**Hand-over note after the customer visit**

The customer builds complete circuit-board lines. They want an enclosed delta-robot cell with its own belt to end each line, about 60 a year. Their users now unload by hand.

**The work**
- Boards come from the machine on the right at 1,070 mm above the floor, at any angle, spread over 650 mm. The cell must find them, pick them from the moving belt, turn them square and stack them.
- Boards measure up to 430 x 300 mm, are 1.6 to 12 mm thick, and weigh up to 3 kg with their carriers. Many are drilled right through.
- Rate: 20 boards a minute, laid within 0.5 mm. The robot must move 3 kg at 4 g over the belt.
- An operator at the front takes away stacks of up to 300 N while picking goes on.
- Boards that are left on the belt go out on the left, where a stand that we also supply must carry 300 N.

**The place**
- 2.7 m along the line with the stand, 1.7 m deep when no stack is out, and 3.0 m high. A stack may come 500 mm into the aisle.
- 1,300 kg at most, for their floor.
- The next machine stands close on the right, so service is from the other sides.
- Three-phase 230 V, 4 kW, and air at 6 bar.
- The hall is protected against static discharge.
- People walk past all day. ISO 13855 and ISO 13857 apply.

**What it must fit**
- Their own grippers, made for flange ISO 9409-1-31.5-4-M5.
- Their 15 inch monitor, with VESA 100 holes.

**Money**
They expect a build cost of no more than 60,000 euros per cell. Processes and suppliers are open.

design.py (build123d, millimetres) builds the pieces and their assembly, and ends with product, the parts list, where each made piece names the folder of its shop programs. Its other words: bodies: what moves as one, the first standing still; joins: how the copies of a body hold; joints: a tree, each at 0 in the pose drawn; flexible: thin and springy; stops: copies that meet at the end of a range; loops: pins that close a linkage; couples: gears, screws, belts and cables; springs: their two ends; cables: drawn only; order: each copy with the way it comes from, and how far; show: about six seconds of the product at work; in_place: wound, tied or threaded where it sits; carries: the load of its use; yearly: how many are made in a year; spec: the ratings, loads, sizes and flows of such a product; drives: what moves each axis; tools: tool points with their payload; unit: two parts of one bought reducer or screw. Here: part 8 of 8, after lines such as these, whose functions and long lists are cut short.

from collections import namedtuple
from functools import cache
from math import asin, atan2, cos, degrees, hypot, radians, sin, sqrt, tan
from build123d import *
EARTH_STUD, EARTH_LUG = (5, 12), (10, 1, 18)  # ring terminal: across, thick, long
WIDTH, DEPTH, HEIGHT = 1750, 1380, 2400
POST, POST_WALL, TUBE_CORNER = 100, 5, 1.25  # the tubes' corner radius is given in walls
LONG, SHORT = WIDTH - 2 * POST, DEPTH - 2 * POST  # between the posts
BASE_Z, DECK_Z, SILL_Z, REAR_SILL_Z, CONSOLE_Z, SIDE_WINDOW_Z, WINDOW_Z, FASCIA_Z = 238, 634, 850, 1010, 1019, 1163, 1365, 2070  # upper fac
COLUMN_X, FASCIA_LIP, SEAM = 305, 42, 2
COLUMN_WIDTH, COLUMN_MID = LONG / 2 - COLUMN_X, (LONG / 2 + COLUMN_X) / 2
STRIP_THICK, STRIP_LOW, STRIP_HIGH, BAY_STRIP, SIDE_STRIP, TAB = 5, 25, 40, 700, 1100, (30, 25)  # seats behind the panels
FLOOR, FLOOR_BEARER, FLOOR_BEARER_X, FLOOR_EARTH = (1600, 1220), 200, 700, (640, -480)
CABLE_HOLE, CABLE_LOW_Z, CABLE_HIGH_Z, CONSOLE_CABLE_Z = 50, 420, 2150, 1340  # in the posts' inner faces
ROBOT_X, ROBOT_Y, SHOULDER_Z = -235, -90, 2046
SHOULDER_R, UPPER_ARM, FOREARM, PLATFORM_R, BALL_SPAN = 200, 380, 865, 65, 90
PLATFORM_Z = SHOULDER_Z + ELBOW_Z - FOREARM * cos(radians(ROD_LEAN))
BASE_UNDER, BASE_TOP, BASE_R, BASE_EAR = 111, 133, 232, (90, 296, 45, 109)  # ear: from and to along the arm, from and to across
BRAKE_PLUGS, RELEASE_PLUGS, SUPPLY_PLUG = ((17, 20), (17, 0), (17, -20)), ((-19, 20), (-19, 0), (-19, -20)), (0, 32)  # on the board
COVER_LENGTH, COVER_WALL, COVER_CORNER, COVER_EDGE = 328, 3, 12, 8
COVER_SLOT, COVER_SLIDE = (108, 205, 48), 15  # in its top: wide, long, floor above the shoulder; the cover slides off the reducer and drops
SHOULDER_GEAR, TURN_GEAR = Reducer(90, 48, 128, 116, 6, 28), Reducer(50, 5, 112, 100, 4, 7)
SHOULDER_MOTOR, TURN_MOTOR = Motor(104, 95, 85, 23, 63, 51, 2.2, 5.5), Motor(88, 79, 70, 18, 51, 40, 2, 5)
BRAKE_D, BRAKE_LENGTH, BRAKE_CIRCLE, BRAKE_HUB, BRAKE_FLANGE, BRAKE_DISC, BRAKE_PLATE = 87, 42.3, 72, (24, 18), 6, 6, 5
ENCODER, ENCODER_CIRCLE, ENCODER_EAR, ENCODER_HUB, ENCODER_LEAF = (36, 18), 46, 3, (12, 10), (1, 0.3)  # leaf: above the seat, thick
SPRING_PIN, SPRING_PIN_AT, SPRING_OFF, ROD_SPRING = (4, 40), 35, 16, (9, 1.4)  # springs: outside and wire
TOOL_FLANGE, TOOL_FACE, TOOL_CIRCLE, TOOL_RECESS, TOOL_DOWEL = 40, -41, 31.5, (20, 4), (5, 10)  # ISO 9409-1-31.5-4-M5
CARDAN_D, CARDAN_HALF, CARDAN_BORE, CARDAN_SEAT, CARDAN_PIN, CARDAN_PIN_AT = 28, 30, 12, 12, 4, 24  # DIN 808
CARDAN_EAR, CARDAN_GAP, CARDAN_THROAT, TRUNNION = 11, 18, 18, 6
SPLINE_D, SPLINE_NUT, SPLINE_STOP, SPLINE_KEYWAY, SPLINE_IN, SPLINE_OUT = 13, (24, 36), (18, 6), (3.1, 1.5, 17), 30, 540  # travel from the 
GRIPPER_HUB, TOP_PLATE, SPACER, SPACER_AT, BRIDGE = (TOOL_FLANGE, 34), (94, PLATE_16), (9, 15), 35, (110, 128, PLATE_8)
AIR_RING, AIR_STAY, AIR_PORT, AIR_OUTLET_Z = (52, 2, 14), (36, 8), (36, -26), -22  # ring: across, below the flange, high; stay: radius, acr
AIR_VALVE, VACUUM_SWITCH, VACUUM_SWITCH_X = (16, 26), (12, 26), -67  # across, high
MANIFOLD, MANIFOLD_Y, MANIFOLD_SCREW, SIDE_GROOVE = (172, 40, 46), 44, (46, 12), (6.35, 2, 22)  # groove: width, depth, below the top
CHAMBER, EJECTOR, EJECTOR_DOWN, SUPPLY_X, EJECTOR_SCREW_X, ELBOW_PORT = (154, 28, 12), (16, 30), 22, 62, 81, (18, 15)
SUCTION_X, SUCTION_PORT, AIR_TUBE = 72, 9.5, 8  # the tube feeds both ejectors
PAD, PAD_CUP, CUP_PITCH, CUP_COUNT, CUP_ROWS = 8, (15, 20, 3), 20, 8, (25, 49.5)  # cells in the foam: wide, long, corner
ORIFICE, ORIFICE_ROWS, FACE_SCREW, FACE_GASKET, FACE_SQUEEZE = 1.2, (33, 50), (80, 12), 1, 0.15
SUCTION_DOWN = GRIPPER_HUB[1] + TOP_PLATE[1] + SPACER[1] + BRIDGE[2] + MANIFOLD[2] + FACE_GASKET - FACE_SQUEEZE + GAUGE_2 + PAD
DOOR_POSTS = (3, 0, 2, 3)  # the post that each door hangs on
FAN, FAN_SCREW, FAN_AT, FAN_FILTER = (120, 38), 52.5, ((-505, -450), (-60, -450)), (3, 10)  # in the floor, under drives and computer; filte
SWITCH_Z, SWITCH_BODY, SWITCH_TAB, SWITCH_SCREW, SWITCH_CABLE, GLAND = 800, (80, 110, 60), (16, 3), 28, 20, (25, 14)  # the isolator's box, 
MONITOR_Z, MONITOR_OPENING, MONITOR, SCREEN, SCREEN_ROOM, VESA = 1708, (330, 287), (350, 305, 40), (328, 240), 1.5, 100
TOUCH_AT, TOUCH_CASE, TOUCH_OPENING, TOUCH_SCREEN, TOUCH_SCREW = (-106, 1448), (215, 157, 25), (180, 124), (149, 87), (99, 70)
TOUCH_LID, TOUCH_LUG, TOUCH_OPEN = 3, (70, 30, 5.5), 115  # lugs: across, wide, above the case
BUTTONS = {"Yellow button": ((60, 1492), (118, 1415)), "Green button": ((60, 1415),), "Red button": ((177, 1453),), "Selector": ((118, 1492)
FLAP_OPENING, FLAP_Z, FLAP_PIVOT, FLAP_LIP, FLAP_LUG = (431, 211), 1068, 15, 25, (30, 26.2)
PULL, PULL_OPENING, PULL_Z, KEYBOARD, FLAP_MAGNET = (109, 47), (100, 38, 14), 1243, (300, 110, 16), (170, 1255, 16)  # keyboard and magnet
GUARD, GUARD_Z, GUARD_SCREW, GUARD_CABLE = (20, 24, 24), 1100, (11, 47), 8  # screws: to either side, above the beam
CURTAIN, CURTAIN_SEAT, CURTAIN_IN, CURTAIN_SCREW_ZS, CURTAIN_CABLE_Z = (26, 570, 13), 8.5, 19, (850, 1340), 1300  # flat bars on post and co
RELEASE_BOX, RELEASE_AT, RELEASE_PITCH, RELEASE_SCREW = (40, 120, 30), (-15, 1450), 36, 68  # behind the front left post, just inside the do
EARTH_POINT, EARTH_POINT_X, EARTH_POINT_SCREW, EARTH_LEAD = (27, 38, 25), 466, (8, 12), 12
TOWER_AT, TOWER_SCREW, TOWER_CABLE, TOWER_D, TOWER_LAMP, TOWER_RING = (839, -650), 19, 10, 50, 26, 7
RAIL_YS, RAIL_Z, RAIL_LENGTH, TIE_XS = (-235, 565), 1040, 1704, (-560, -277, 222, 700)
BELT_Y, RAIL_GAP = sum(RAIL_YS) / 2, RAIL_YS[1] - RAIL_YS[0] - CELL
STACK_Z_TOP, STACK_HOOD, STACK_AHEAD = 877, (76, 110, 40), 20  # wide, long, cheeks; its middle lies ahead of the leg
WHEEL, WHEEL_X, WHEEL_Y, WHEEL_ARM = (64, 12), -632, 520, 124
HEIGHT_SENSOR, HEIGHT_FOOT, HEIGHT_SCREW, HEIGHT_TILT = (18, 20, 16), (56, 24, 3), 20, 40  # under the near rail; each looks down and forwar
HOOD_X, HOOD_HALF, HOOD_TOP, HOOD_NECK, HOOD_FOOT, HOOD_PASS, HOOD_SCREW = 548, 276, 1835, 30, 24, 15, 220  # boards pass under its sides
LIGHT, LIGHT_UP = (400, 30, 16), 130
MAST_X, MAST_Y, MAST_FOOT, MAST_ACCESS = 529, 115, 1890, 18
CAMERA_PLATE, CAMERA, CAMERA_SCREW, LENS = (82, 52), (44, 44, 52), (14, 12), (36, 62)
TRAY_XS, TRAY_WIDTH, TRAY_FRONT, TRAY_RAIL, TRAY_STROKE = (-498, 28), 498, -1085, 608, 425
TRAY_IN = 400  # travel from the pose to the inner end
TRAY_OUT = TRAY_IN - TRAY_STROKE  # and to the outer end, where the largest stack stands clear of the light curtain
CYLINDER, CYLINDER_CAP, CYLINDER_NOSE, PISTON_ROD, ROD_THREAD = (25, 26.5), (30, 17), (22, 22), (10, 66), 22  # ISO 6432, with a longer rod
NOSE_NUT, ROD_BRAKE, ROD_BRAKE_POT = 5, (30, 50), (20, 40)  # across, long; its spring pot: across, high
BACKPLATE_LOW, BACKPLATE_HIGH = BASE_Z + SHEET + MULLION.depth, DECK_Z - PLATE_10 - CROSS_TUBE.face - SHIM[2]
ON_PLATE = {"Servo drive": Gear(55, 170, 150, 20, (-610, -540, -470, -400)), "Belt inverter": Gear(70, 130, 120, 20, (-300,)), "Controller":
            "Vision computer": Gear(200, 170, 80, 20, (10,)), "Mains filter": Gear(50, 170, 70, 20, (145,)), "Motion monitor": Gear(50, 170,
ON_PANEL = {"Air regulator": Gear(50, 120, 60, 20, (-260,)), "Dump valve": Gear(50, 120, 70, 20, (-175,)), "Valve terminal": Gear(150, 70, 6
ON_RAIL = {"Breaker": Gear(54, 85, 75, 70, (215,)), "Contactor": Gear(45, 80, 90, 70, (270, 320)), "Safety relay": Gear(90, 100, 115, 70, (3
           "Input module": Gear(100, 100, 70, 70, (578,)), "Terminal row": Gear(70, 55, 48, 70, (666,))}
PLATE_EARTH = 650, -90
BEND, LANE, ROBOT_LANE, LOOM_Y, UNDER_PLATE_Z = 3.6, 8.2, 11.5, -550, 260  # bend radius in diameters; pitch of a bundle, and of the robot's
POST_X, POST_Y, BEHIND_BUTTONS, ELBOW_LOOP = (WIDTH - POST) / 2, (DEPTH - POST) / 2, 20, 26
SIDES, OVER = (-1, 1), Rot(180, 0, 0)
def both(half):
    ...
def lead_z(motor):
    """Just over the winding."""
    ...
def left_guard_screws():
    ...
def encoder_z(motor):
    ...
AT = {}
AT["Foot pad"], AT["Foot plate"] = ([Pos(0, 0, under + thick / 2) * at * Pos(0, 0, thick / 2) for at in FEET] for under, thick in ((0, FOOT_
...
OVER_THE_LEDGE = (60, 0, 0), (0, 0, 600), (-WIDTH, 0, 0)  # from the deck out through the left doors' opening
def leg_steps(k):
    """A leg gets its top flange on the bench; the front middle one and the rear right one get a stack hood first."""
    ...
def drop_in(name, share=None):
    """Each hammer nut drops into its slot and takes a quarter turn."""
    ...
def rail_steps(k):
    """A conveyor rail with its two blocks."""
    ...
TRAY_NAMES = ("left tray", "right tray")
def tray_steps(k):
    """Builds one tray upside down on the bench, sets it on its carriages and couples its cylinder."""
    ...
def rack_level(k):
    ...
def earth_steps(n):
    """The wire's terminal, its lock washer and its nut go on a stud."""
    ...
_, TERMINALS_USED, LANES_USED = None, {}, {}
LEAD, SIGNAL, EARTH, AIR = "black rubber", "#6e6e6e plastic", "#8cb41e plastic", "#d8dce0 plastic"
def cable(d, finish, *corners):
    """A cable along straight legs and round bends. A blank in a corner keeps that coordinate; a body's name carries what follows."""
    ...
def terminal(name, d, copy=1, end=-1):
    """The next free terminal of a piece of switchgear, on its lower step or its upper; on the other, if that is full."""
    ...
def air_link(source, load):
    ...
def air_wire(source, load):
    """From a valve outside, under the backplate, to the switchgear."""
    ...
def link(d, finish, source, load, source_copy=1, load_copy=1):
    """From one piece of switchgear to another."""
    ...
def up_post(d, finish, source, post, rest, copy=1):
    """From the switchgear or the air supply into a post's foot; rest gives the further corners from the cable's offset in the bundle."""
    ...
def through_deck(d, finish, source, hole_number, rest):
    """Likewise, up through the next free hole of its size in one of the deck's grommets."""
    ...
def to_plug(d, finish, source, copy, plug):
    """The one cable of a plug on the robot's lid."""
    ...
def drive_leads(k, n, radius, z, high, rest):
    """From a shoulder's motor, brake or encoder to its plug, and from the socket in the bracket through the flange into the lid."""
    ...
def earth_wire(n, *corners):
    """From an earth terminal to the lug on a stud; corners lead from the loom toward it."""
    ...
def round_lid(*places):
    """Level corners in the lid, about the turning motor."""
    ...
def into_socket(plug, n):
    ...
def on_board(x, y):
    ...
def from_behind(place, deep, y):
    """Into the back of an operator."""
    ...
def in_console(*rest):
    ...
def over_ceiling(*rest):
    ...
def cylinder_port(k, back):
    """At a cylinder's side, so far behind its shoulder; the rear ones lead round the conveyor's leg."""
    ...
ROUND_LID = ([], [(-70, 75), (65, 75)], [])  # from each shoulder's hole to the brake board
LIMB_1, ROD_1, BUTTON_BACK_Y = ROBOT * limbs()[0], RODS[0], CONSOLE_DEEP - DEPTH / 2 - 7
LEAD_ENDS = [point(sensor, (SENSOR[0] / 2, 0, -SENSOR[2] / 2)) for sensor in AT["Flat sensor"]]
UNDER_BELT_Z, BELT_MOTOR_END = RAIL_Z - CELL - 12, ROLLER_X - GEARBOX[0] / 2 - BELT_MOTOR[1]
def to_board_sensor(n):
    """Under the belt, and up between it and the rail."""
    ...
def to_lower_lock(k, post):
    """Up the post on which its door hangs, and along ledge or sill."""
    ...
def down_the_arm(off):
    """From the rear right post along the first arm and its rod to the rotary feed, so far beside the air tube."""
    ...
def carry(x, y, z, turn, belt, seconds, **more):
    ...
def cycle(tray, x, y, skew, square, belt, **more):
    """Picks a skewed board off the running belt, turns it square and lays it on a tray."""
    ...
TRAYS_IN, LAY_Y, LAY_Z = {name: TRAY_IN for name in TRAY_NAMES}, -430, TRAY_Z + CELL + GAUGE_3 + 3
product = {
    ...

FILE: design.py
    "stops": [
        {"joint": "spline", "at": -SPLINE_IN, "between": ["Nut housing-1", "Cardan yoke-2"]}, {"joint": "spline", "at": SPLINE_OUT, "between": ["Spline nut-1", "Spline shaft-1"]},
        *[{"joint": name, "at": at, "between": pair} for k, name in enumerate(DOOR_NAMES)
          for at, pair in ((0, copies("Door strike", "Door switch", share=[k + 1])), (180, copies("Door leaf", "Post leaf", share=[2 * k + 1])))],
        {"joint": "keyboard flap", "at": 0, "between": ["Keyboard flap-1", "Flap magnet-1"]}, {"joint": "keyboard flap", "at": 90, "between": ["Flap stop-1", "Console-1"]},
        {"joint": "touch lid", "at": -TOUCH_OPEN, "between": ["Touch lid-1", "Touch panel-1"]},
        *[{"joint": name, "at": at, "between": copies("Piston rod", "Cylinder barrel", share=[k + 1])} for k, name in enumerate(TRAY_NAMES) for at in (TRAY_OUT, TRAY_IN)],
    ],
    "loops": [
        *[{"between": [rod, "platform"], "type": "ball", "at": point(AT["Rod end"][2 * k + 1]), "axis": way(RODS[k], X)} for k, rod in enumerate(ROD_NAMES) if k],
        *[{"between": ["lower cross", "tool"], "at": point(AT["Cardan cross"][1], (x, 0, 0)), "axis": X} for x in both((CARDAN_D + CARDAN_GAP) / 4)],  # its two trunnions
    ],
    "couples": [
        *[{"follows": ROTORS[k], "drive": f"shoulder {k + 1}", "ratio": SHOULDER_GEAR.ratio, "between": [f"Reducer sun-{k + 1}", f"Reducer output-{k + 1}"], "unit": True} for k in range(3)],
        {"follows": "turn rotor", "drive": "turn", "ratio": TURN_GEAR.ratio, "between": ["Turn reducer sun-1", "Turn reducer output-1"], "unit": True},
        {"follows": "idler", "drive": "belt", "between": ["Roller tube-1", "Roller tube-2"], "belt": "Belt-1"},
    ],
    "springs": [
        *[{"copy": f"Rod spring-{n + 1}", "from": [ROD_NAMES[n // 4 * 2], point(at)], "to": [ROD_NAMES[n // 4 * 2 + 1], point(at, (0, 0, BALL_SPAN - SPRING_PIN[0]))]}
          for n, at in enumerate(AT["Rod spring"])],
    ],
    # 178 N m gives 4 g over the belt; over the trays, where the arms are nearly straight, the controller allows 3 g with the full payload
    "drives": [
        *[{"joint": f"shoulder {k}", "by": [f"Shoulder stator-{k}", f"Shoulder rotor-{k}"], "rated": 64, "peak": 178, "speed": 640, "brake": True} for k in (1, 2, 3)],
        {"joint": "turn", "by": ["Turn stator-1", "Turn rotor-1"], "rated": 8.3, "peak": 23, "speed": 1500},
        {"joint": "belt", "by": ["Gear motor-1", "Gear motor hub-1"], "rated": 9, "peak": 14, "speed": 420},
        *[{"joint": name, "by": copies("Cylinder barrel", "Piston rod", share=[k + 1]), "rated": 245, "peak": 245, "speed": 300} for k, name in enumerate(TRAY_NAMES)],
    ],
    # Supply: 3 x 230 V, 16 A, by gland, isolator, filter and breaker. The two contactors in series feed the terminal row, and that the four servo
    # drives (4.2 A motors; drives 5.5 A, limited to 11.7 A peak) and the belt's inverter (0.7 A); the breaker also feeds the 24 V 20 A supply.
    # Earth: a core of each mains cable; wires of their own run from the terminal row to studs on frame, backplate and inlet panel, and from a power socket to the robot's base.
    # 24 V, 14 A in all, on fused outputs: controller, vision computer, monitor, touch panel, input module, safety controller, motion monitor, guard locks, valves, lights, tower and brakes (3 x 0.85 A),
    # and two fans, which blow filtered air up through the drives and the computer: 120 m3/h carry 280 W away at 7 K.
    # Motors and encoders: servo drive 1 to 4, each by one hybrid cable and its own power plug (20 A); each shoulder has a further plug at its bracket (14 A). The drives hang on the controller's EtherCAT line.
    # Brakes: 24 V and the safety controller's release signal go by the signal plug to the brake board, whose three transistors feed them; so do the three buttons inside the left door, which release each by hand.
    # Stop circuit: three stop buttons, the four doors (two guard locks each, in series), light barrier, light curtain, the trays' two hold-to-run buttons and the green reset button each have their own inputs on the safety controller.
    # On a stop it cuts the tray valves' 24 V and opens the dump valve, so that the rod brakes' springs grip both trays; the drives brake, then it takes each one's torque off, lets the brakes fall
    # and opens both contactors. The doors stay locked until the arms stand. The gripper keeps its air.
    # Motion monitor: it works out platform, forearms, gripper and board from the four safe encoder positions, and stops the drives a braking distance before any of them leaves its zone:
    # the suction face stays over the belt's top, but for a shaft down to each tray that is in; all stays 105 mm behind the curtain's beams, 125 mm from both board slots and 10 mm off hood and cabinet.
    # Light curtain, ISO 13855: 14 mm resolution adds no distance. The monitor lowers the tool's speed toward the front, to 0.75 m/s in the shafts, with the board square and the silencers to the rear;
    # curtain, controller and braking at 3 g then take 12 + 10 + 26 ms, which asks 96 mm, so the least distance of 100 mm holds. The forearms keep 122 mm. Boards are 430 x 300 at most and are
    # gripped so that their rear edge comes down 10 mm ahead of the sensor brackets, which leaves 109 mm. The lowest beams are muted only while a tray's stack passes.
    # Input module: buttons, selectors, board, tray and stack height sensors, reed switches, pressure and vacuum switches, and the measuring wheel on its counter; its outputs work valves, lights and tower.
    # Camera, monitor and keyboard: vision computer. Air: 6 bar by the regulator outside at the rear, through the dump valve and the valve terminal to both cylinders;
    # and from the regulator through the valve on the rotary feed to the gripper's ejectors, 210 l/min.
    # Trays: at rest the valves keep both chambers at 6 bar, so every stroke starts against a full chamber and its throttle holds it to 0.3 m/s; a full tray's 2.1 J go into a buffer.
    # A rod brake is lifted only while its tray's button is held, and after a stop only once the soft start has filled the chambers again.
    "cables": [
        # mains, earth and 24 V
        cable(GLAND[1], LEAD, *[point(AT["Mains gland"][0], (0, 0, z)) for z in (2 * POST, -14)]),
        up_post(10, LEAD, "Mains filter", 2, lambda x, y, z: [(_, _, SWITCH_Z - 2 * POST), (POST_X, POST_Y, SWITCH_Z - POST), (_, _, SWITCH_Z), point(AT["Switch grommet"][0], (0, 0, 3))]),
        link(8, LEAD, "Mains filter", "Breaker"), link(8, LEAD, "Breaker", "Contactor"), link(8, LEAD, "Contactor", "Contactor", 1, 2), link(8, LEAD, "Contactor", "Terminal row", 2),
        link(6, LEAD, "Breaker", "Power supply"), link(6, LEAD, "Terminal row", "Belt inverter"), *[link(6, LEAD, "Terminal row", "Servo drive", 1, k) for k in (1, 2, 3, 4)],
        earth_wire(1, (FLOOR_EARTH[0] + POST, _, BACKPLATE_LOW + 40)), earth_wire(2, (PLATE_EARTH[0] + 60, _, point(AT["Earth lug"][2])[2])),
        earth_wire(3, (3 * POST, _, UNDER_PLATE_Z), (_, DEPTH / 2 - 2 * POST, _), point(AT["Earth lug"][3], (EARTH_LUG[2] + 25, 0, POST))),
        cable(4, EARTH, *[point(AT["Earth lug"][0], (EARTH_LUG[2] + x, 0, EARTH_LUG[1] + 2)) for x in (0, 18)], (_, _, SHOULDER_Z + BASE_TOP + 60), *into_socket(3, 1)),
        *[link(5, SIGNAL, "Power supply", load) for load in ("Terminal row", "Controller", "Vision computer", "Input module", "Safety relay", "Motion monitor")],
        cable(3, SIGNAL, terminal("Terminal row", 3), (_, LOOM_Y, _), (EARTH_POINT_X, _, point(AT["Earth point"][0])[2]), point(AT["Earth point"][0], (0, 0, 4))),
        *[cable(4, SIGNAL, terminal("Power supply", 4, end=1), (_, LOOM_Y, _), (x, _, UNDER_PLATE_Z), (_, y - FAN[0] / 2, _)) for x, y in FAN_AT],
        # bus and stop circuit
        *[link(5, SIGNAL, "Controller", load) for load in ("Vision computer", "Input module", "Belt inverter")], link(5, SIGNAL, "Controller", "Servo drive", 1, 4),
        *[link(5, SIGNAL, "Servo drive", "Servo drive", k + 1, k) for k in (1, 2, 3)], *[link(3, SIGNAL, "Safety relay", "Contactor", 1, k) for k in (1, 2)],
        *[link(3, SIGNAL, "Safety relay", "Servo drive", 1, k) for k in (1, 2, 3, 4)], link(4, SIGNAL, "Input module", "Safety relay"),
        link(5, SIGNAL, "Servo drive", "Motion monitor"), link(3, SIGNAL, "Motion monitor", "Safety relay"),
        air_wire("Dump valve", "Safety relay"), air_wire("Valve terminal", "Safety relay"), air_wire("Valve terminal", "Input module"), air_wire("Air regulator", "Input module"),
        # the robot
        *[to_plug(11, LEAD, "Servo drive", k + 1, k) for k in range(4)], to_plug(8, SIGNAL, "Safety relay", 1, 4),
        *[lead for k in range(3) for lead in (
            *drive_leads(k, 0, SHOULDER_MOTOR.gap / 2 + 4, lead_z(SHOULDER_MOTOR) - 0.8, 30, into_socket(k, 0)),
            *drive_leads(k, 1, BRAKE_D / 2, encoder_z(SHOULDER_MOTOR) - 15, 78 + 10 * k, [*round_lid(*ROUND_LID[k]), *on_board(*BRAKE_PLUGS[k])]),
            *drive_leads(k, 2, ENCODER[0] / 2, encoder_z(SHOULDER_MOTOR) + 12, 30, into_socket(k, 2)))],
        cable(5, LEAD, point(MOTORS[3], (-TURN_MOTOR.gap / 2 - 4, 0, lead_z(TURN_MOTOR) - 0.8)), *round_lid((-80, 0)), *into_socket(3, 0)),
        cable(4, LEAD, point(AT["Encoder"][3], (0, -ENCODER[0] / 2, ENCODER[1] / 2)), *round_lid((0, -62)), point(TURN_SEAT, (-55, -45, 100)), point(TURN_SEAT, (-66, 10, 90)), *into_socket(3, 2)),
        *[cable(4 if at is SUPPLY_PLUG else 3, LEAD, on_board(*at)[1], (_, _, SHOULDER_Z + BASE_TOP + 50), *into_socket(4, n)) for n, at in enumerate((SUPPLY_PLUG, *RELEASE_PLUGS))],
        up_post(5, SIGNAL, "Safety relay", 0, lambda x, y, z: [(_, _, CURTAIN_CABLE_Z + 20), (point(AT["Release box"][0])[0], -POST_Y, RELEASE_AT[1] - 60), (_, _, RELEASE_AT[1]), point(AT["Release box"][0])]),
        up_post(4, SIGNAL, "Input module", 2, down_the_arm(6.5)),
        *[cable(3, LEAD, "tool", point(switch, (0, 0, VACUUM_SWITCH[1])), (_, _, point(TOOL)[2] + AIR_OUTLET_Z), *[point(TOOL, (-x / 2, 4 * s, AIR_OUTLET_Z)) for x in (TOP_PLATE[0], GRIPPER_HUB[0])])
          for s, switch in zip(SIDES, AT["Vacuum switch"])],
        # controls, guards and tower
        *[up_post(3 if name == "Stop button" else 4, SIGNAL, "Input module" if name == "Selector" else "Safety relay", post,
                  lambda x, y, z, end=point(AT[name][len(BUTTONS[name]) + post], (0, 0, -48)): [(_, _, CABLE_LOW_Z + POST), (end[0] + x / 2, -POST_Y + 30, CABLE_LOW_Z + 3 * POST), (_, _, end[2]), (_, end[1], _)])
          for post in (0, 1) for name in ON_POSTS],
        up_post(3, SIGNAL, "Safety relay", 0, lambda x, y, z: [(_, _, GUARD_Z - 3 * POST), (_, -POST_Y, GUARD_Z - POST), (_, _, GUARD_Z), point(AT["Guard sensor"][0])]),
        up_post(3, SIGNAL, "Safety relay", 1, in_console((COLUMN_X + 12, -POST_Y, _), (_, _, GUARD_Z), point(AT["Guard sensor"][1]))),
        up_post(4, SIGNAL, "Safety relay", 0, lambda x, y, z: [(_, _, CURTAIN_CABLE_Z - 40), (-POST_X, CURTAIN_IN - DEPTH / 2, CURTAIN_CABLE_Z), (-LONG / 2, _, _)]),
        up_post(4, SIGNAL, "Safety relay", 1, in_console((COLUMN_X + POST, CURTAIN_IN - DEPTH / 2, CURTAIN_CABLE_Z), (COLUMN_X, _, _))),
        *[up_post(3, SIGNAL, "Safety relay" if name in ("Red button", "Green button") else "Input module", 1, in_console(*from_behind(CONSOLE * Pos(*at), 48, BUTTON_BACK_Y))) for name, places in BUTTONS.items() for at in places],
        up_post(8, LEAD, "Vision computer", 1, in_console((COLUMN_MID + 15, MONITOR[2] / 2 - DEPTH / 2, _), (_, _, MONITOR_Z - MONITOR[1] / 2))),
        up_post(6, LEAD, "Controller", 1, in_console((COLUMN_MID + TOUCH_AT[0], 18 - DEPTH / 2, _), (_, _, TOUCH_AT[1] - TOUCH_OPENING[1] / 2))),
        up_post(4, LEAD, "Vision computer", 1, lambda x, y, z: [*in_console()(x, y, z)[:2], (COLUMN_MID + 195, _, _), (_, -POST_Y + 10, FLAP_Z + 20), "keyboard flap",
                                                               point(AT["Keyboard"][0], (195, -40, -6)), point(AT["Keyboard"][0], (KEYBOARD[0] / 2, -40, -6))]),
        up_post(6, SIGNAL, "Input module", 1, lambda x, y, z: [(_, _, FASCIA_Z), (*TOWER_AT, HEIGHT - POST), (_, _, HEIGHT)]),
        *[up_post(3, SIGNAL, "Safety relay", 3, over_ceiling((POST - POST_X, _, _), (_, POST_Y - POST, _), (point(at)[0], _, _), (_, point(at)[1], _), point(at))) for at in AT["Door switch"][:2]],
        *[up_post(3, SIGNAL, "Safety relay", 2, over_ceiling((POST_X - POST, _, _), (*point(at)[:2], _), point(at))) for at in AT["Door switch"][2:4]],
        *[to_lower_lock(k, post) for k, post in enumerate(DOOR_POSTS)],
        # camera, lights, belt and sensors
        up_post(6, LEAD, "Vision computer", 2, over_ceiling((HOOD_X, _, _), (_, BELT_Y, _), (_, _, MAST_FOOT + CAMERA[2]))),
        *[up_post(4, LEAD, "Input module", 2, over_ceiling((HOOD_X - s * 25, _, _), (_, BELT_Y + 26, _), (_, _, HOOD_TOP - 40), point(bar, (0, 100, -LIGHT[2] / 2)), point(bar, (0, LIGHT[1] / 2, -LIGHT[2] / 2))))
          for s, bar in zip(SIDES, AT["Light bar"])],
        through_deck(8, LEAD, "Belt inverter", 1, [(_, _, SILL_Z), (BELT_MOTOR_END - 40, point(AT["Gear motor"][0], (0, 0, 48))[1], RAIL_Z - POST), (_, _, RAIL_Z), (BELT_MOTOR_END, _, _)]),
        *[to_board_sensor(n) for n in range(len(AT["Board sensor"]))],
        *[through_deck(3, LEAD, "Input module", 0, [(_, _, STACK_Z_TOP - 22), (_, RAIL_YS[0] + 60, _), (end[0], RAIL_YS[0] + 30, _), (_, RAIL_YS[0] - 18, _), (_, end[1] + 8, end[2]), end])
          for end in LEAD_ENDS],
        *[through_deck(3, LEAD, "Input module", 1, [(_, _, UNDER_BELT_Z - 4 * n), (point(sensor)[0], _, _), *[point(sensor, (0, -y, 10)) for y in (35, HEIGHT_FOOT[1] / 2)]])
          for n, sensor in enumerate(AT["Height sensor"], 2)],
        through_deck(5, LEAD, "Input module", 0, [(_, _, SILL_Z), (WHEEL_X, RAIL_YS[1] + 45, _), (_, _, BELT_TOP + WHEEL[0] / 2), (_, RAIL_YS[1] + 20, _)]),
        *[through_deck(3, LEAD, "Input module", 0, cylinder_port(k, back)) for k in (0, 1) for back in (CYLINDER_CAP[1] + 10, TRAY_STROKE + CYLINDER_CAP[1] + 10)],
        # air; the gripper's tube is tied to arm and rod with its cable, and bends round the elbow's stud; the ties are left off
        air_link("Air regulator", "Dump valve"), air_link("Dump valve", "Valve terminal"),
        *[through_deck(6, AIR, "Valve terminal", 0, cylinder_port(k, back)) for k in (0, 1) for back in (11, TRAY_STROKE + 48)],
        *[through_deck(4, AIR, "Valve terminal", 0, cylinder_port(k, -ROD_BRAKE[1])) for k in (0, 1)],
        up_post(AIR_TUBE, AIR, "Air regulator", 2, down_the_arm(0)),
        *[cable(4, AIR, "tool", point(TOOL, (0, s * (GRIPPER_HUB[0] / 2 + 3), AIR_OUTLET_Z)), point(TOOL, (0, s * MANIFOLD_Y, AIR_OUTLET_Z)),
                *[point(elbow, (-x, 0, ELBOW_PORT[1])) for x in (SUPPLY_X, ELBOW_PORT[0])]) for s, elbow in zip(SIDES, AT["Air elbow"])],
    ],
    "order": [
        # the frame is welded
        {"put": copies("Foot plate")}, put([FL, FR, RR, RL], Z, 100),
        *[step for name in ("Long base rail", "Short base rail") for step in seat(name, travel=150)],
        *group("floor", fitted("Floor", 1, ("Earth stud", [1])), Z, HEIGHT), *seat("Floor bearer"),
        *[step for name in ("Front deck rail", "Rear deck rail", "Side deck rail", "Bay mullion", "Side sill", "Rear sill", "Rear mullion", "Column rail", "Column mullion",
                            "Foot strip", "Head strip", "Side strip", "Panel tab", "Door ledge") for step in seat(name, travel=150)], *seat("Guard tab", along=DOWNWARD),
        put(copies("Cross rail"), Z, HEIGHT),
        *group("console", [*fitted("Console", 1, ("Console nut", None), ("Curtain nut", None)), *led(seat("Flap lug", travel=40), (0, 100, 0))], (0, -1, 0), 150),
        *[step for name in ("Window rail", "Window stile", "Side window rail", "Side window stile") for step in seat(name, travel=150)],
        *seat("Long fascia", [1], travel=150), *group("rear fascia", fitted("Long fascia", 2, ("Catch nut", (1, 2))), Y, 150),
        *seat("Short fascia", [2], travel=150), *group("left fascia", fitted("Short fascia", 1, ("Catch nut", (0, 2))), (-1, 0, 0), 150),
        put(copies("Front ceiling", "Rear ceiling"), Z, 400),
        *group("roof frame", [{"put": copies("Short top rail")}, put(copies("Front beam", "Rear beam"), (0, 0, -1), 100), put(["Robot plate-1"], (0, 0, -1), 100)], Z, 300),
        put(copies("Long top rail"), Z, 150), put(copies("Ceiling hanger"), Z, 350), put(copies("Seam bearer", "Roof bearer"), Z, 60),
        put(copies("Foot pad"), (0, 0, -1), 20), *one_by_one("Post grommet", numbers("Post grommet"), 20), *one_by_one("Lock grommet", numbers("Lock grommet"), 20),
        # the robot's base is built on the bench, hoisted under its plate and bolted
        *group("robot base", [
            first("Base-1"), *seat("Mount dowel", travel=20), *seat("Eye bolt", travel=20),
            *seat("Reducer case", also=("Reducer output", "Reducer sun", "Output bearing", "Output seal"), travel=70), *seat("Reducer screw"),
            *group("turn reducer", [{"put": copies("Turn reducer case", "Turn reducer output", "Turn reducer sun")},
                                    put(["Cardan yoke-1", "Cardan yoke-2", "Cardan cross-1"], (0, 0, -1), 20), *seat("Cardan pin", [1], travel=35)], Z, 90),
            *seat("Turn reducer screw"), *[step for k in range(4) for step in motor_steps(k)],
            *seat("Drive socket", travel=200), *seat("Drive plug", travel=200), *seat("Lead bush", travel=200),
            *seat("Earth lug", [1]), *seat("Earth washer", [1]), *seat("Earth screw"), *seat("Board spacer"), *seat("Brake board"), *seat("Board screw"), *seat("Lid gasket", travel=200),
            *group("lid", [first("Lid-1"), *seat("Power socket"), *seat("Signal socket"), *seat("Socket nut", travel=25)], Z, 200),
            *seat("Lid screw"),
        ], (0, 0, -1), 300), *led(seat("Mount bolt"), *BY_THE_DOORS), *seat("Power plug", travel=20), *seat("Signal plug", travel=20),
        *led([*seat("Drive cover", travel=COVER_SLIDE), *seat("Cover screw", travel=COVER_LENGTH + COVER_SLIDE)], *BY_THE_DOORS),
        # the backplate is wired on the bench, slid in from the left with room above it, and shimmed there
        *earth_steps(1), *group("backplate", [*fitted("Backplate", 1, ("Backplate nut", None), ("Earth stud", [2])), *earth_steps(2), put(copies(*ON_PLATE), FRONTWARD, 30),
                                              *seat("Gear screw", travel=160), *seat("DIN rail"), *seat("Rail screw")], (-1, 0, 0), WIDTH),
        {"put": copies("Backplate shim"), "path": [[70, 0, 0], [0, 0, 100]]}, *seat("Backplate screw"), put(copies(*ON_RAIL), FRONTWARD, 400),
        *led(seat("Cabinet fan", along=DOWNWARD, travel=STRIP_HIGH + 10), (-FAN[0], 0, 0), (0, -400, 0)), *seat("Fan filter"), *seat("Fan screw"),
        {"put": ["Deck-1"], "path": [[0, 0, 20], [-WIDTH, 0, 0]]}, *seat("Deck screw"), *seat("Deck grommet"), *seat("Motor grommet"),
        # the controls
        put(copies("Touch panel", "Touch screen", "Touch lid"), (0, -1, 0), 40), *seat("Touch screw"),
        *[step for name, places in BUTTONS.items() if places for step in seat(name, list(range(1, len(places) + 1)))], *seat("Button nut", [1, 2, 3, 4, 5], travel=90),
        *group("flap", [*fitted("Keyboard flap", 1, ("Flap nut", None)), *seat("Flap pull", travel=20), *seat("Keyboard", along=(0, 0, -1), travel=30)], (0, -1, 0), 40),
        put(copies("Friction washer"), Y, 80),
        *[{"put": [name], "path": [way(at, (0, 0, 14)), [0, 80, 0]]} for part in ("Flap pivot", "Flap stop") for name, at in zip(copies(part), AT[part])],
        *led(seat("Console grommet", travel=40), (0, 100, 0)),
        *group("console back", [first("Console back-1"), put(copies("Monitor", "Monitor screen"), (0, -1, 0), 20), *seat("Monitor screw"), *seat("Flap magnet"), *seat("Magnet screw")], Y, 90),
        *seat("Back screw"),
        *[step for k in (0, 1) for step in group(f"button plate {k + 1}", [
            first(f"Button plate-{k + 1}"), put([f"{name}-{len(BUTTONS[name]) + k + 1}" for name in ON_POSTS], (0, -1, 0), 60), *seat("Button nut", [6 + 3 * k + n for n in range(3)], travel=55)], (0, -1, 0), 60)],
        *[step for name in ("Plate screw", "Guard sensor", "Guard screw", "Light curtain", "Curtain screw") for step in seat(name)],
        put(copies("Release box", "Release button"), Y, 60), *seat("Release screw"),
        *seat("Lead sleeve", along=(0, 0, -1), travel=110), *seat("Earth point"), *seat("Earth point screw", travel=35),
        # the trays
        *seat("Guide rail", also=("Guide carriage",)), *seat("Guide screw", travel=80), *seat("Tray buffer"), *seat("Buffer screw", travel=40), *tray_steps(0), *tray_steps(1),
        # the conveyor's legs are stood on the deck; it is built on the bench from its rear rail forward and slid in over them
        *led(seat("Leg flange", list(range(8, 14))), *OVER_THE_LEDGE), *led(seat("Leg foot screw"), *OVER_THE_LEDGE[1:]), *led([step for k in range(1, 6) for step in leg_steps(k)], *OVER_THE_LEDGE),
        *led(leg_steps(6), (-60, -POST, 0), *OVER_THE_LEDGE[1:]),
        *led(seat("Leg set screw", [8]), *PAST_THE_LEG), *one_by_one("Leg set screw", range(9, 14)),

        *group("conveyor", [
            *rail_steps(1), put(copies("Conveyor tie"), FRONTWARD, 30), *seat("Tie bolt", (1, 2)), *drop_in("Bed nut"), *seat("Slider bed"), *seat("Bed screw"),
            *group("idler", [first("Roller tube-1"), *seat("Idler plug", travel=25), *seat("Idler bearing inner", travel=15, also=("Idler bearing outer",)),
                             *seat("Idler axle", travel=850), *seat("Idler spacer", travel=50),
                             *seat("Nip cheek", [2], DOWNWARD), put(["Nip bar-1"], (-1, 0, 0), 40), *seat("Nip screw", (1, 2))], FRONTWARD, 40),
            *group("drive roller", [first("Roller tube-2"), *seat("Front journal", travel=25), *seat("Rear journal", travel=25),
                                    *seat("Roller bearing inner", travel=100, also=("Roller bearing outer",))], FRONTWARD, 30),
            {"put": ["Belt-1"], "in_place": "wound"}, *seat("Nip cheek", [1]), *seat("Nip screw", (0, 2)), *group("front rail", rail_steps(0), FRONTWARD, 110), *seat("Tie bolt", (0, 2)), *seat("Tension screw", travel=50),
            *seat("Gear motor", also=("Gear motor hub",)), *seat("Gearbox screw"),
            *drop_in("Leg nut"), *drop_in("Height sensor nut"), *drop_in("Bracket nut"),
            *[step for k in numbers("Board sensor") for step in group(f"board sensor {k}", [first(f"Sensor bracket-{k}"), *seat("Board sensor", [k], DOWNWARD, 20), *seat("Sensor screw", [k])], Z, 80)],
            *seat("Bracket screw"), *drop_in("Wheel nut"), put(copies("Wheel arm", "Measuring wheel"), Z, 20), *seat("Wheel screw"), *drop_in("Hood nut"),
        ], path=[[0, 0, 15], [-2 * WIDTH, 0, 0]]), *led(seat("Leg top screw", [1, 2], travel=45), *PAST_THE_LEG[1:]),
        *led(seat("Leg top screw", [7, 8], travel=45), (0, -100, 0), PAST_THE_LEG[2]), *one_by_one("Leg top screw", [3, 4, 5, 6, 9, 10, 11, 12], 45),
        *seat("Height sensor"), *seat("Height sensor screw"),
        *group("hood", [{"put": copies("Hood front")}, *seat("Hood side", travel=20), *seat("Light bar", along=DOWNWARD, travel=20)], path=[[0, 0, 80], [-POST, 0, 0], [0, DEPTH, 0]]), *seat("Hood screw"),
        *group("mast", [first("Camera mast-1"), *drop_in("Camera nut"), *seat("Camera plate"), *seat("Camera plate screw")], Y, 200), *seat("Mast screw", travel=130),
        *group("camera", [first("Camera-1"), put(["Lens-1"], DOWNWARD, 10)], path=[[0, 0, 15], [0, DEPTH, 0]]), *seat("Camera screw"),
        # arms, shaft, platform and forearms
        *led([*[step for k in range(3) for step in arm_steps(k)], *seat("Arm screw", travel=70)], *BY_THE_DOORS),
        *group("shaft", [{"put": copies("Spline shaft", "Spline nut")}, put(["Nut housing-1"], (0, 0, -1), 570), *seat("Spline screw"), put(["Shaft tube-1"], (0, 0, -1), 400), put(["Shaft foot-1"], (0, 0, -1), 40),
                         put(["Cardan yoke-3", "Cardan yoke-4", "Cardan cross-2"], (0, 0, -1), 20), *seat("Cardan pin", [3], travel=35)], path=[[0, 0, -190], [-WIDTH, 0, 0]]),
        *seat("Cardan pin", [2], travel=35),
        *group("platform", [first("Platform-1"), put(copies("Spindle bearing inner", "Spindle bearing outer", share=[1]), (0, 0, -1), 15), *seat("Spindle sleeve"),
                            put(copies("Spindle bearing inner", "Spindle bearing outer", share=[2]), Z, 20), put(["Spindle-1"], (0, 0, -1), 65), *seat("Spindle nut", travel=25),
                            put(["Tool dowel-1"], (0, 0, -1), 10), *stud_steps(list(range(2, 13, 2))),
                            put(copies("Air rotor", "Air ring"), (0, 0, -1), 15), *seat("Air stay", along=X, travel=30), *seat("Stay screw")], (0, 0, -1), 20), *seat("Cardan pin", [4], travel=35),
        *[step for k in reversed(range(6)) for step in rod_steps(k)],
        *[{"put": [f"Rod spring-{n + 1}"], "path": [way(RODS[n // 4 * 2], move) for move in ((0, 15 * SIDES[n % 2], 0), (0, 0, 250 * SIDES[n // 2 % 2]))]} for n in range(12)],
        # the gripper; its screws, like all on the moving links, are set with thread locker
        put(["Gripper plate-1"], (0, 0, -1), 30), *seat("Tool screw", travel=70),
        *group("suction head", [first("Orifice plate-1"), *seat("Manifold gasket"), *seat("Manifold"), *seat("Face screw"), put(["Suction pad-1"], (0, 0, -1), 10),
                                *seat("Ejector", along=X, travel=35), *seat("Ejector screw", travel=20), *seat("Vacuum switch"),
                                *seat("Gripper bridge"), *seat("Bridge screw"), *seat("Air elbow", travel=20), *seat("Gripper spacer")], (0, 0, -1), 70),
        *[step for s, share in zip(SIDES, ([1, 3], [2, 4])) for step in led(seat("Spacer screw", share), (0, 400 * s, 0), (-WIDTH, 0, 0))],
        # doors and rear panels
        *[step for k in (0, 1) for step in group(f"rear panel {k + 1}", [first(f"Rear panel-{k + 1}"), *seat("Panel lock", (k, 2)), *seat("Lock nut", (k, 2), travel=50)], Y, 60)],
        *led([*seat("Lock cam", along=(0, 0, -1), travel=10), *seat("Cam screw")], (0, 0, 250), (0, 200, 0)),
        *[step for k, out in enumerate(((-100, 0, 0), (0, 100, 0)) * 2) for step in led([*seat("Door switch", (k, 4), (0, 0, -1), 25), *seat("Catch screw", (k, 4))], out)],
        *seat("Left guard", travel=100), *seat("Guard pane screw", [n + 1 for n in range(len(left_guard_screws()))]),
        *[step for k in range(4) for step in door_steps(k)],
        *seat("Switch grommet", travel=20), *seat("Main switch"), *seat("Switch screw", travel=70), *seat("Switch front", also=("Switch knob",)), *seat("Mains gland"),
        *group("inlet panel", [*fitted("Inlet panel", 1, ("Earth stud", [3]), ("Air gear nut", None)), *earth_steps(3), *seat("Air grommet", travel=20),
                               put(copies(*ON_PANEL), Y, 30), *seat("Air gear screw", travel=80)], Y, 70),
        # the cabinet is closed
        *[step for name in ("Fan panel", "Front panel", "Vent plug", "Bay screw", "Side panel", "Side screw", "Column panel", "Column screw", "Front pane", "Side pane", "Pane screw",
                            "Left roof") for step in seat(name)], *seat("Guard pane screw", list(numbers("Guard pane screw"))[len(left_guard_screws()):]),
        *group("right roof", fitted("Right roof", 1, ("Tower nut", None))), *seat("Roof screw"),
        put(copies(*TOWER_PARTS), Z, 20), *seat("Tower screw", travel=12),
        # the rack stands at the belt's end
        *group("rack", [{"put": copies("Rack leg")}, *rack_level(0), *rack_level(1), put(["Rack shelf-1"], Z, 450), *rack_level(2),
                        *seat("Rack top"), *seat("Top screw"),
                        *seat("Stud plate", along=DOWNWARD), *seat("Stud plate screw"), *seat("Foot base", along=DOWNWARD, travel=80, also=("Foot stud",)), *seat("Stud nut", travel=70)], (-1, 0, 0), 100),
    ],
    "tools": [{"on": "Suction pad-1", "at": point(TOOL, (0, 0, -SUCTION_DOWN)), "payload_kg": 3}],
    "show": [*cycle(0, 40, 160, 30, 90, 0, **TRAYS_IN), *cycle(1, -200, 430, -25, 90, 670),
             carry(ROBOT_X, ROBOT_Y, PLATFORM_Z + TOOL_FACE - SUCTION_DOWN, 0, 1500, 0.8, **{TRAY_NAMES[0]: TRAY_OUT})],
    "carries": [{"on": [name], "newtons": 300} for name in copies("Tray floor", "Rack top")],  # a full stack of boards

    "spec": {"grams": 1_100_000,
             "size": [None, None, 2720], "volts": 230, "watts": 4000, "mates": [["Spindle-1", "PCD 31.5"], ["Monitor-1", "VESA 100"]],
             "flows": [{"of": "air", "bar": 0.6, "bore": ORIFICE,  # below the room's pressure: from the farthest cup to the ejector's suction port
                        "in": point(AT["Suction pad"][0], (-CUP_PITCH * (CUP_COUNT - 1) / 2, s * ORIFICE_ROWS[1], -PAD / 2)),
                        "out": point(manifold, (SUCTION_X, 0, CHAMBER[2] + 2 - MANIFOLD[2]))} for s, manifold in zip(SIDES, AT["Manifold"])],
             "loads": [{"on": "Suction pad-1", "newtons": 150, "way": [0, 0, -1]}]},  # the payload at 4 g
}
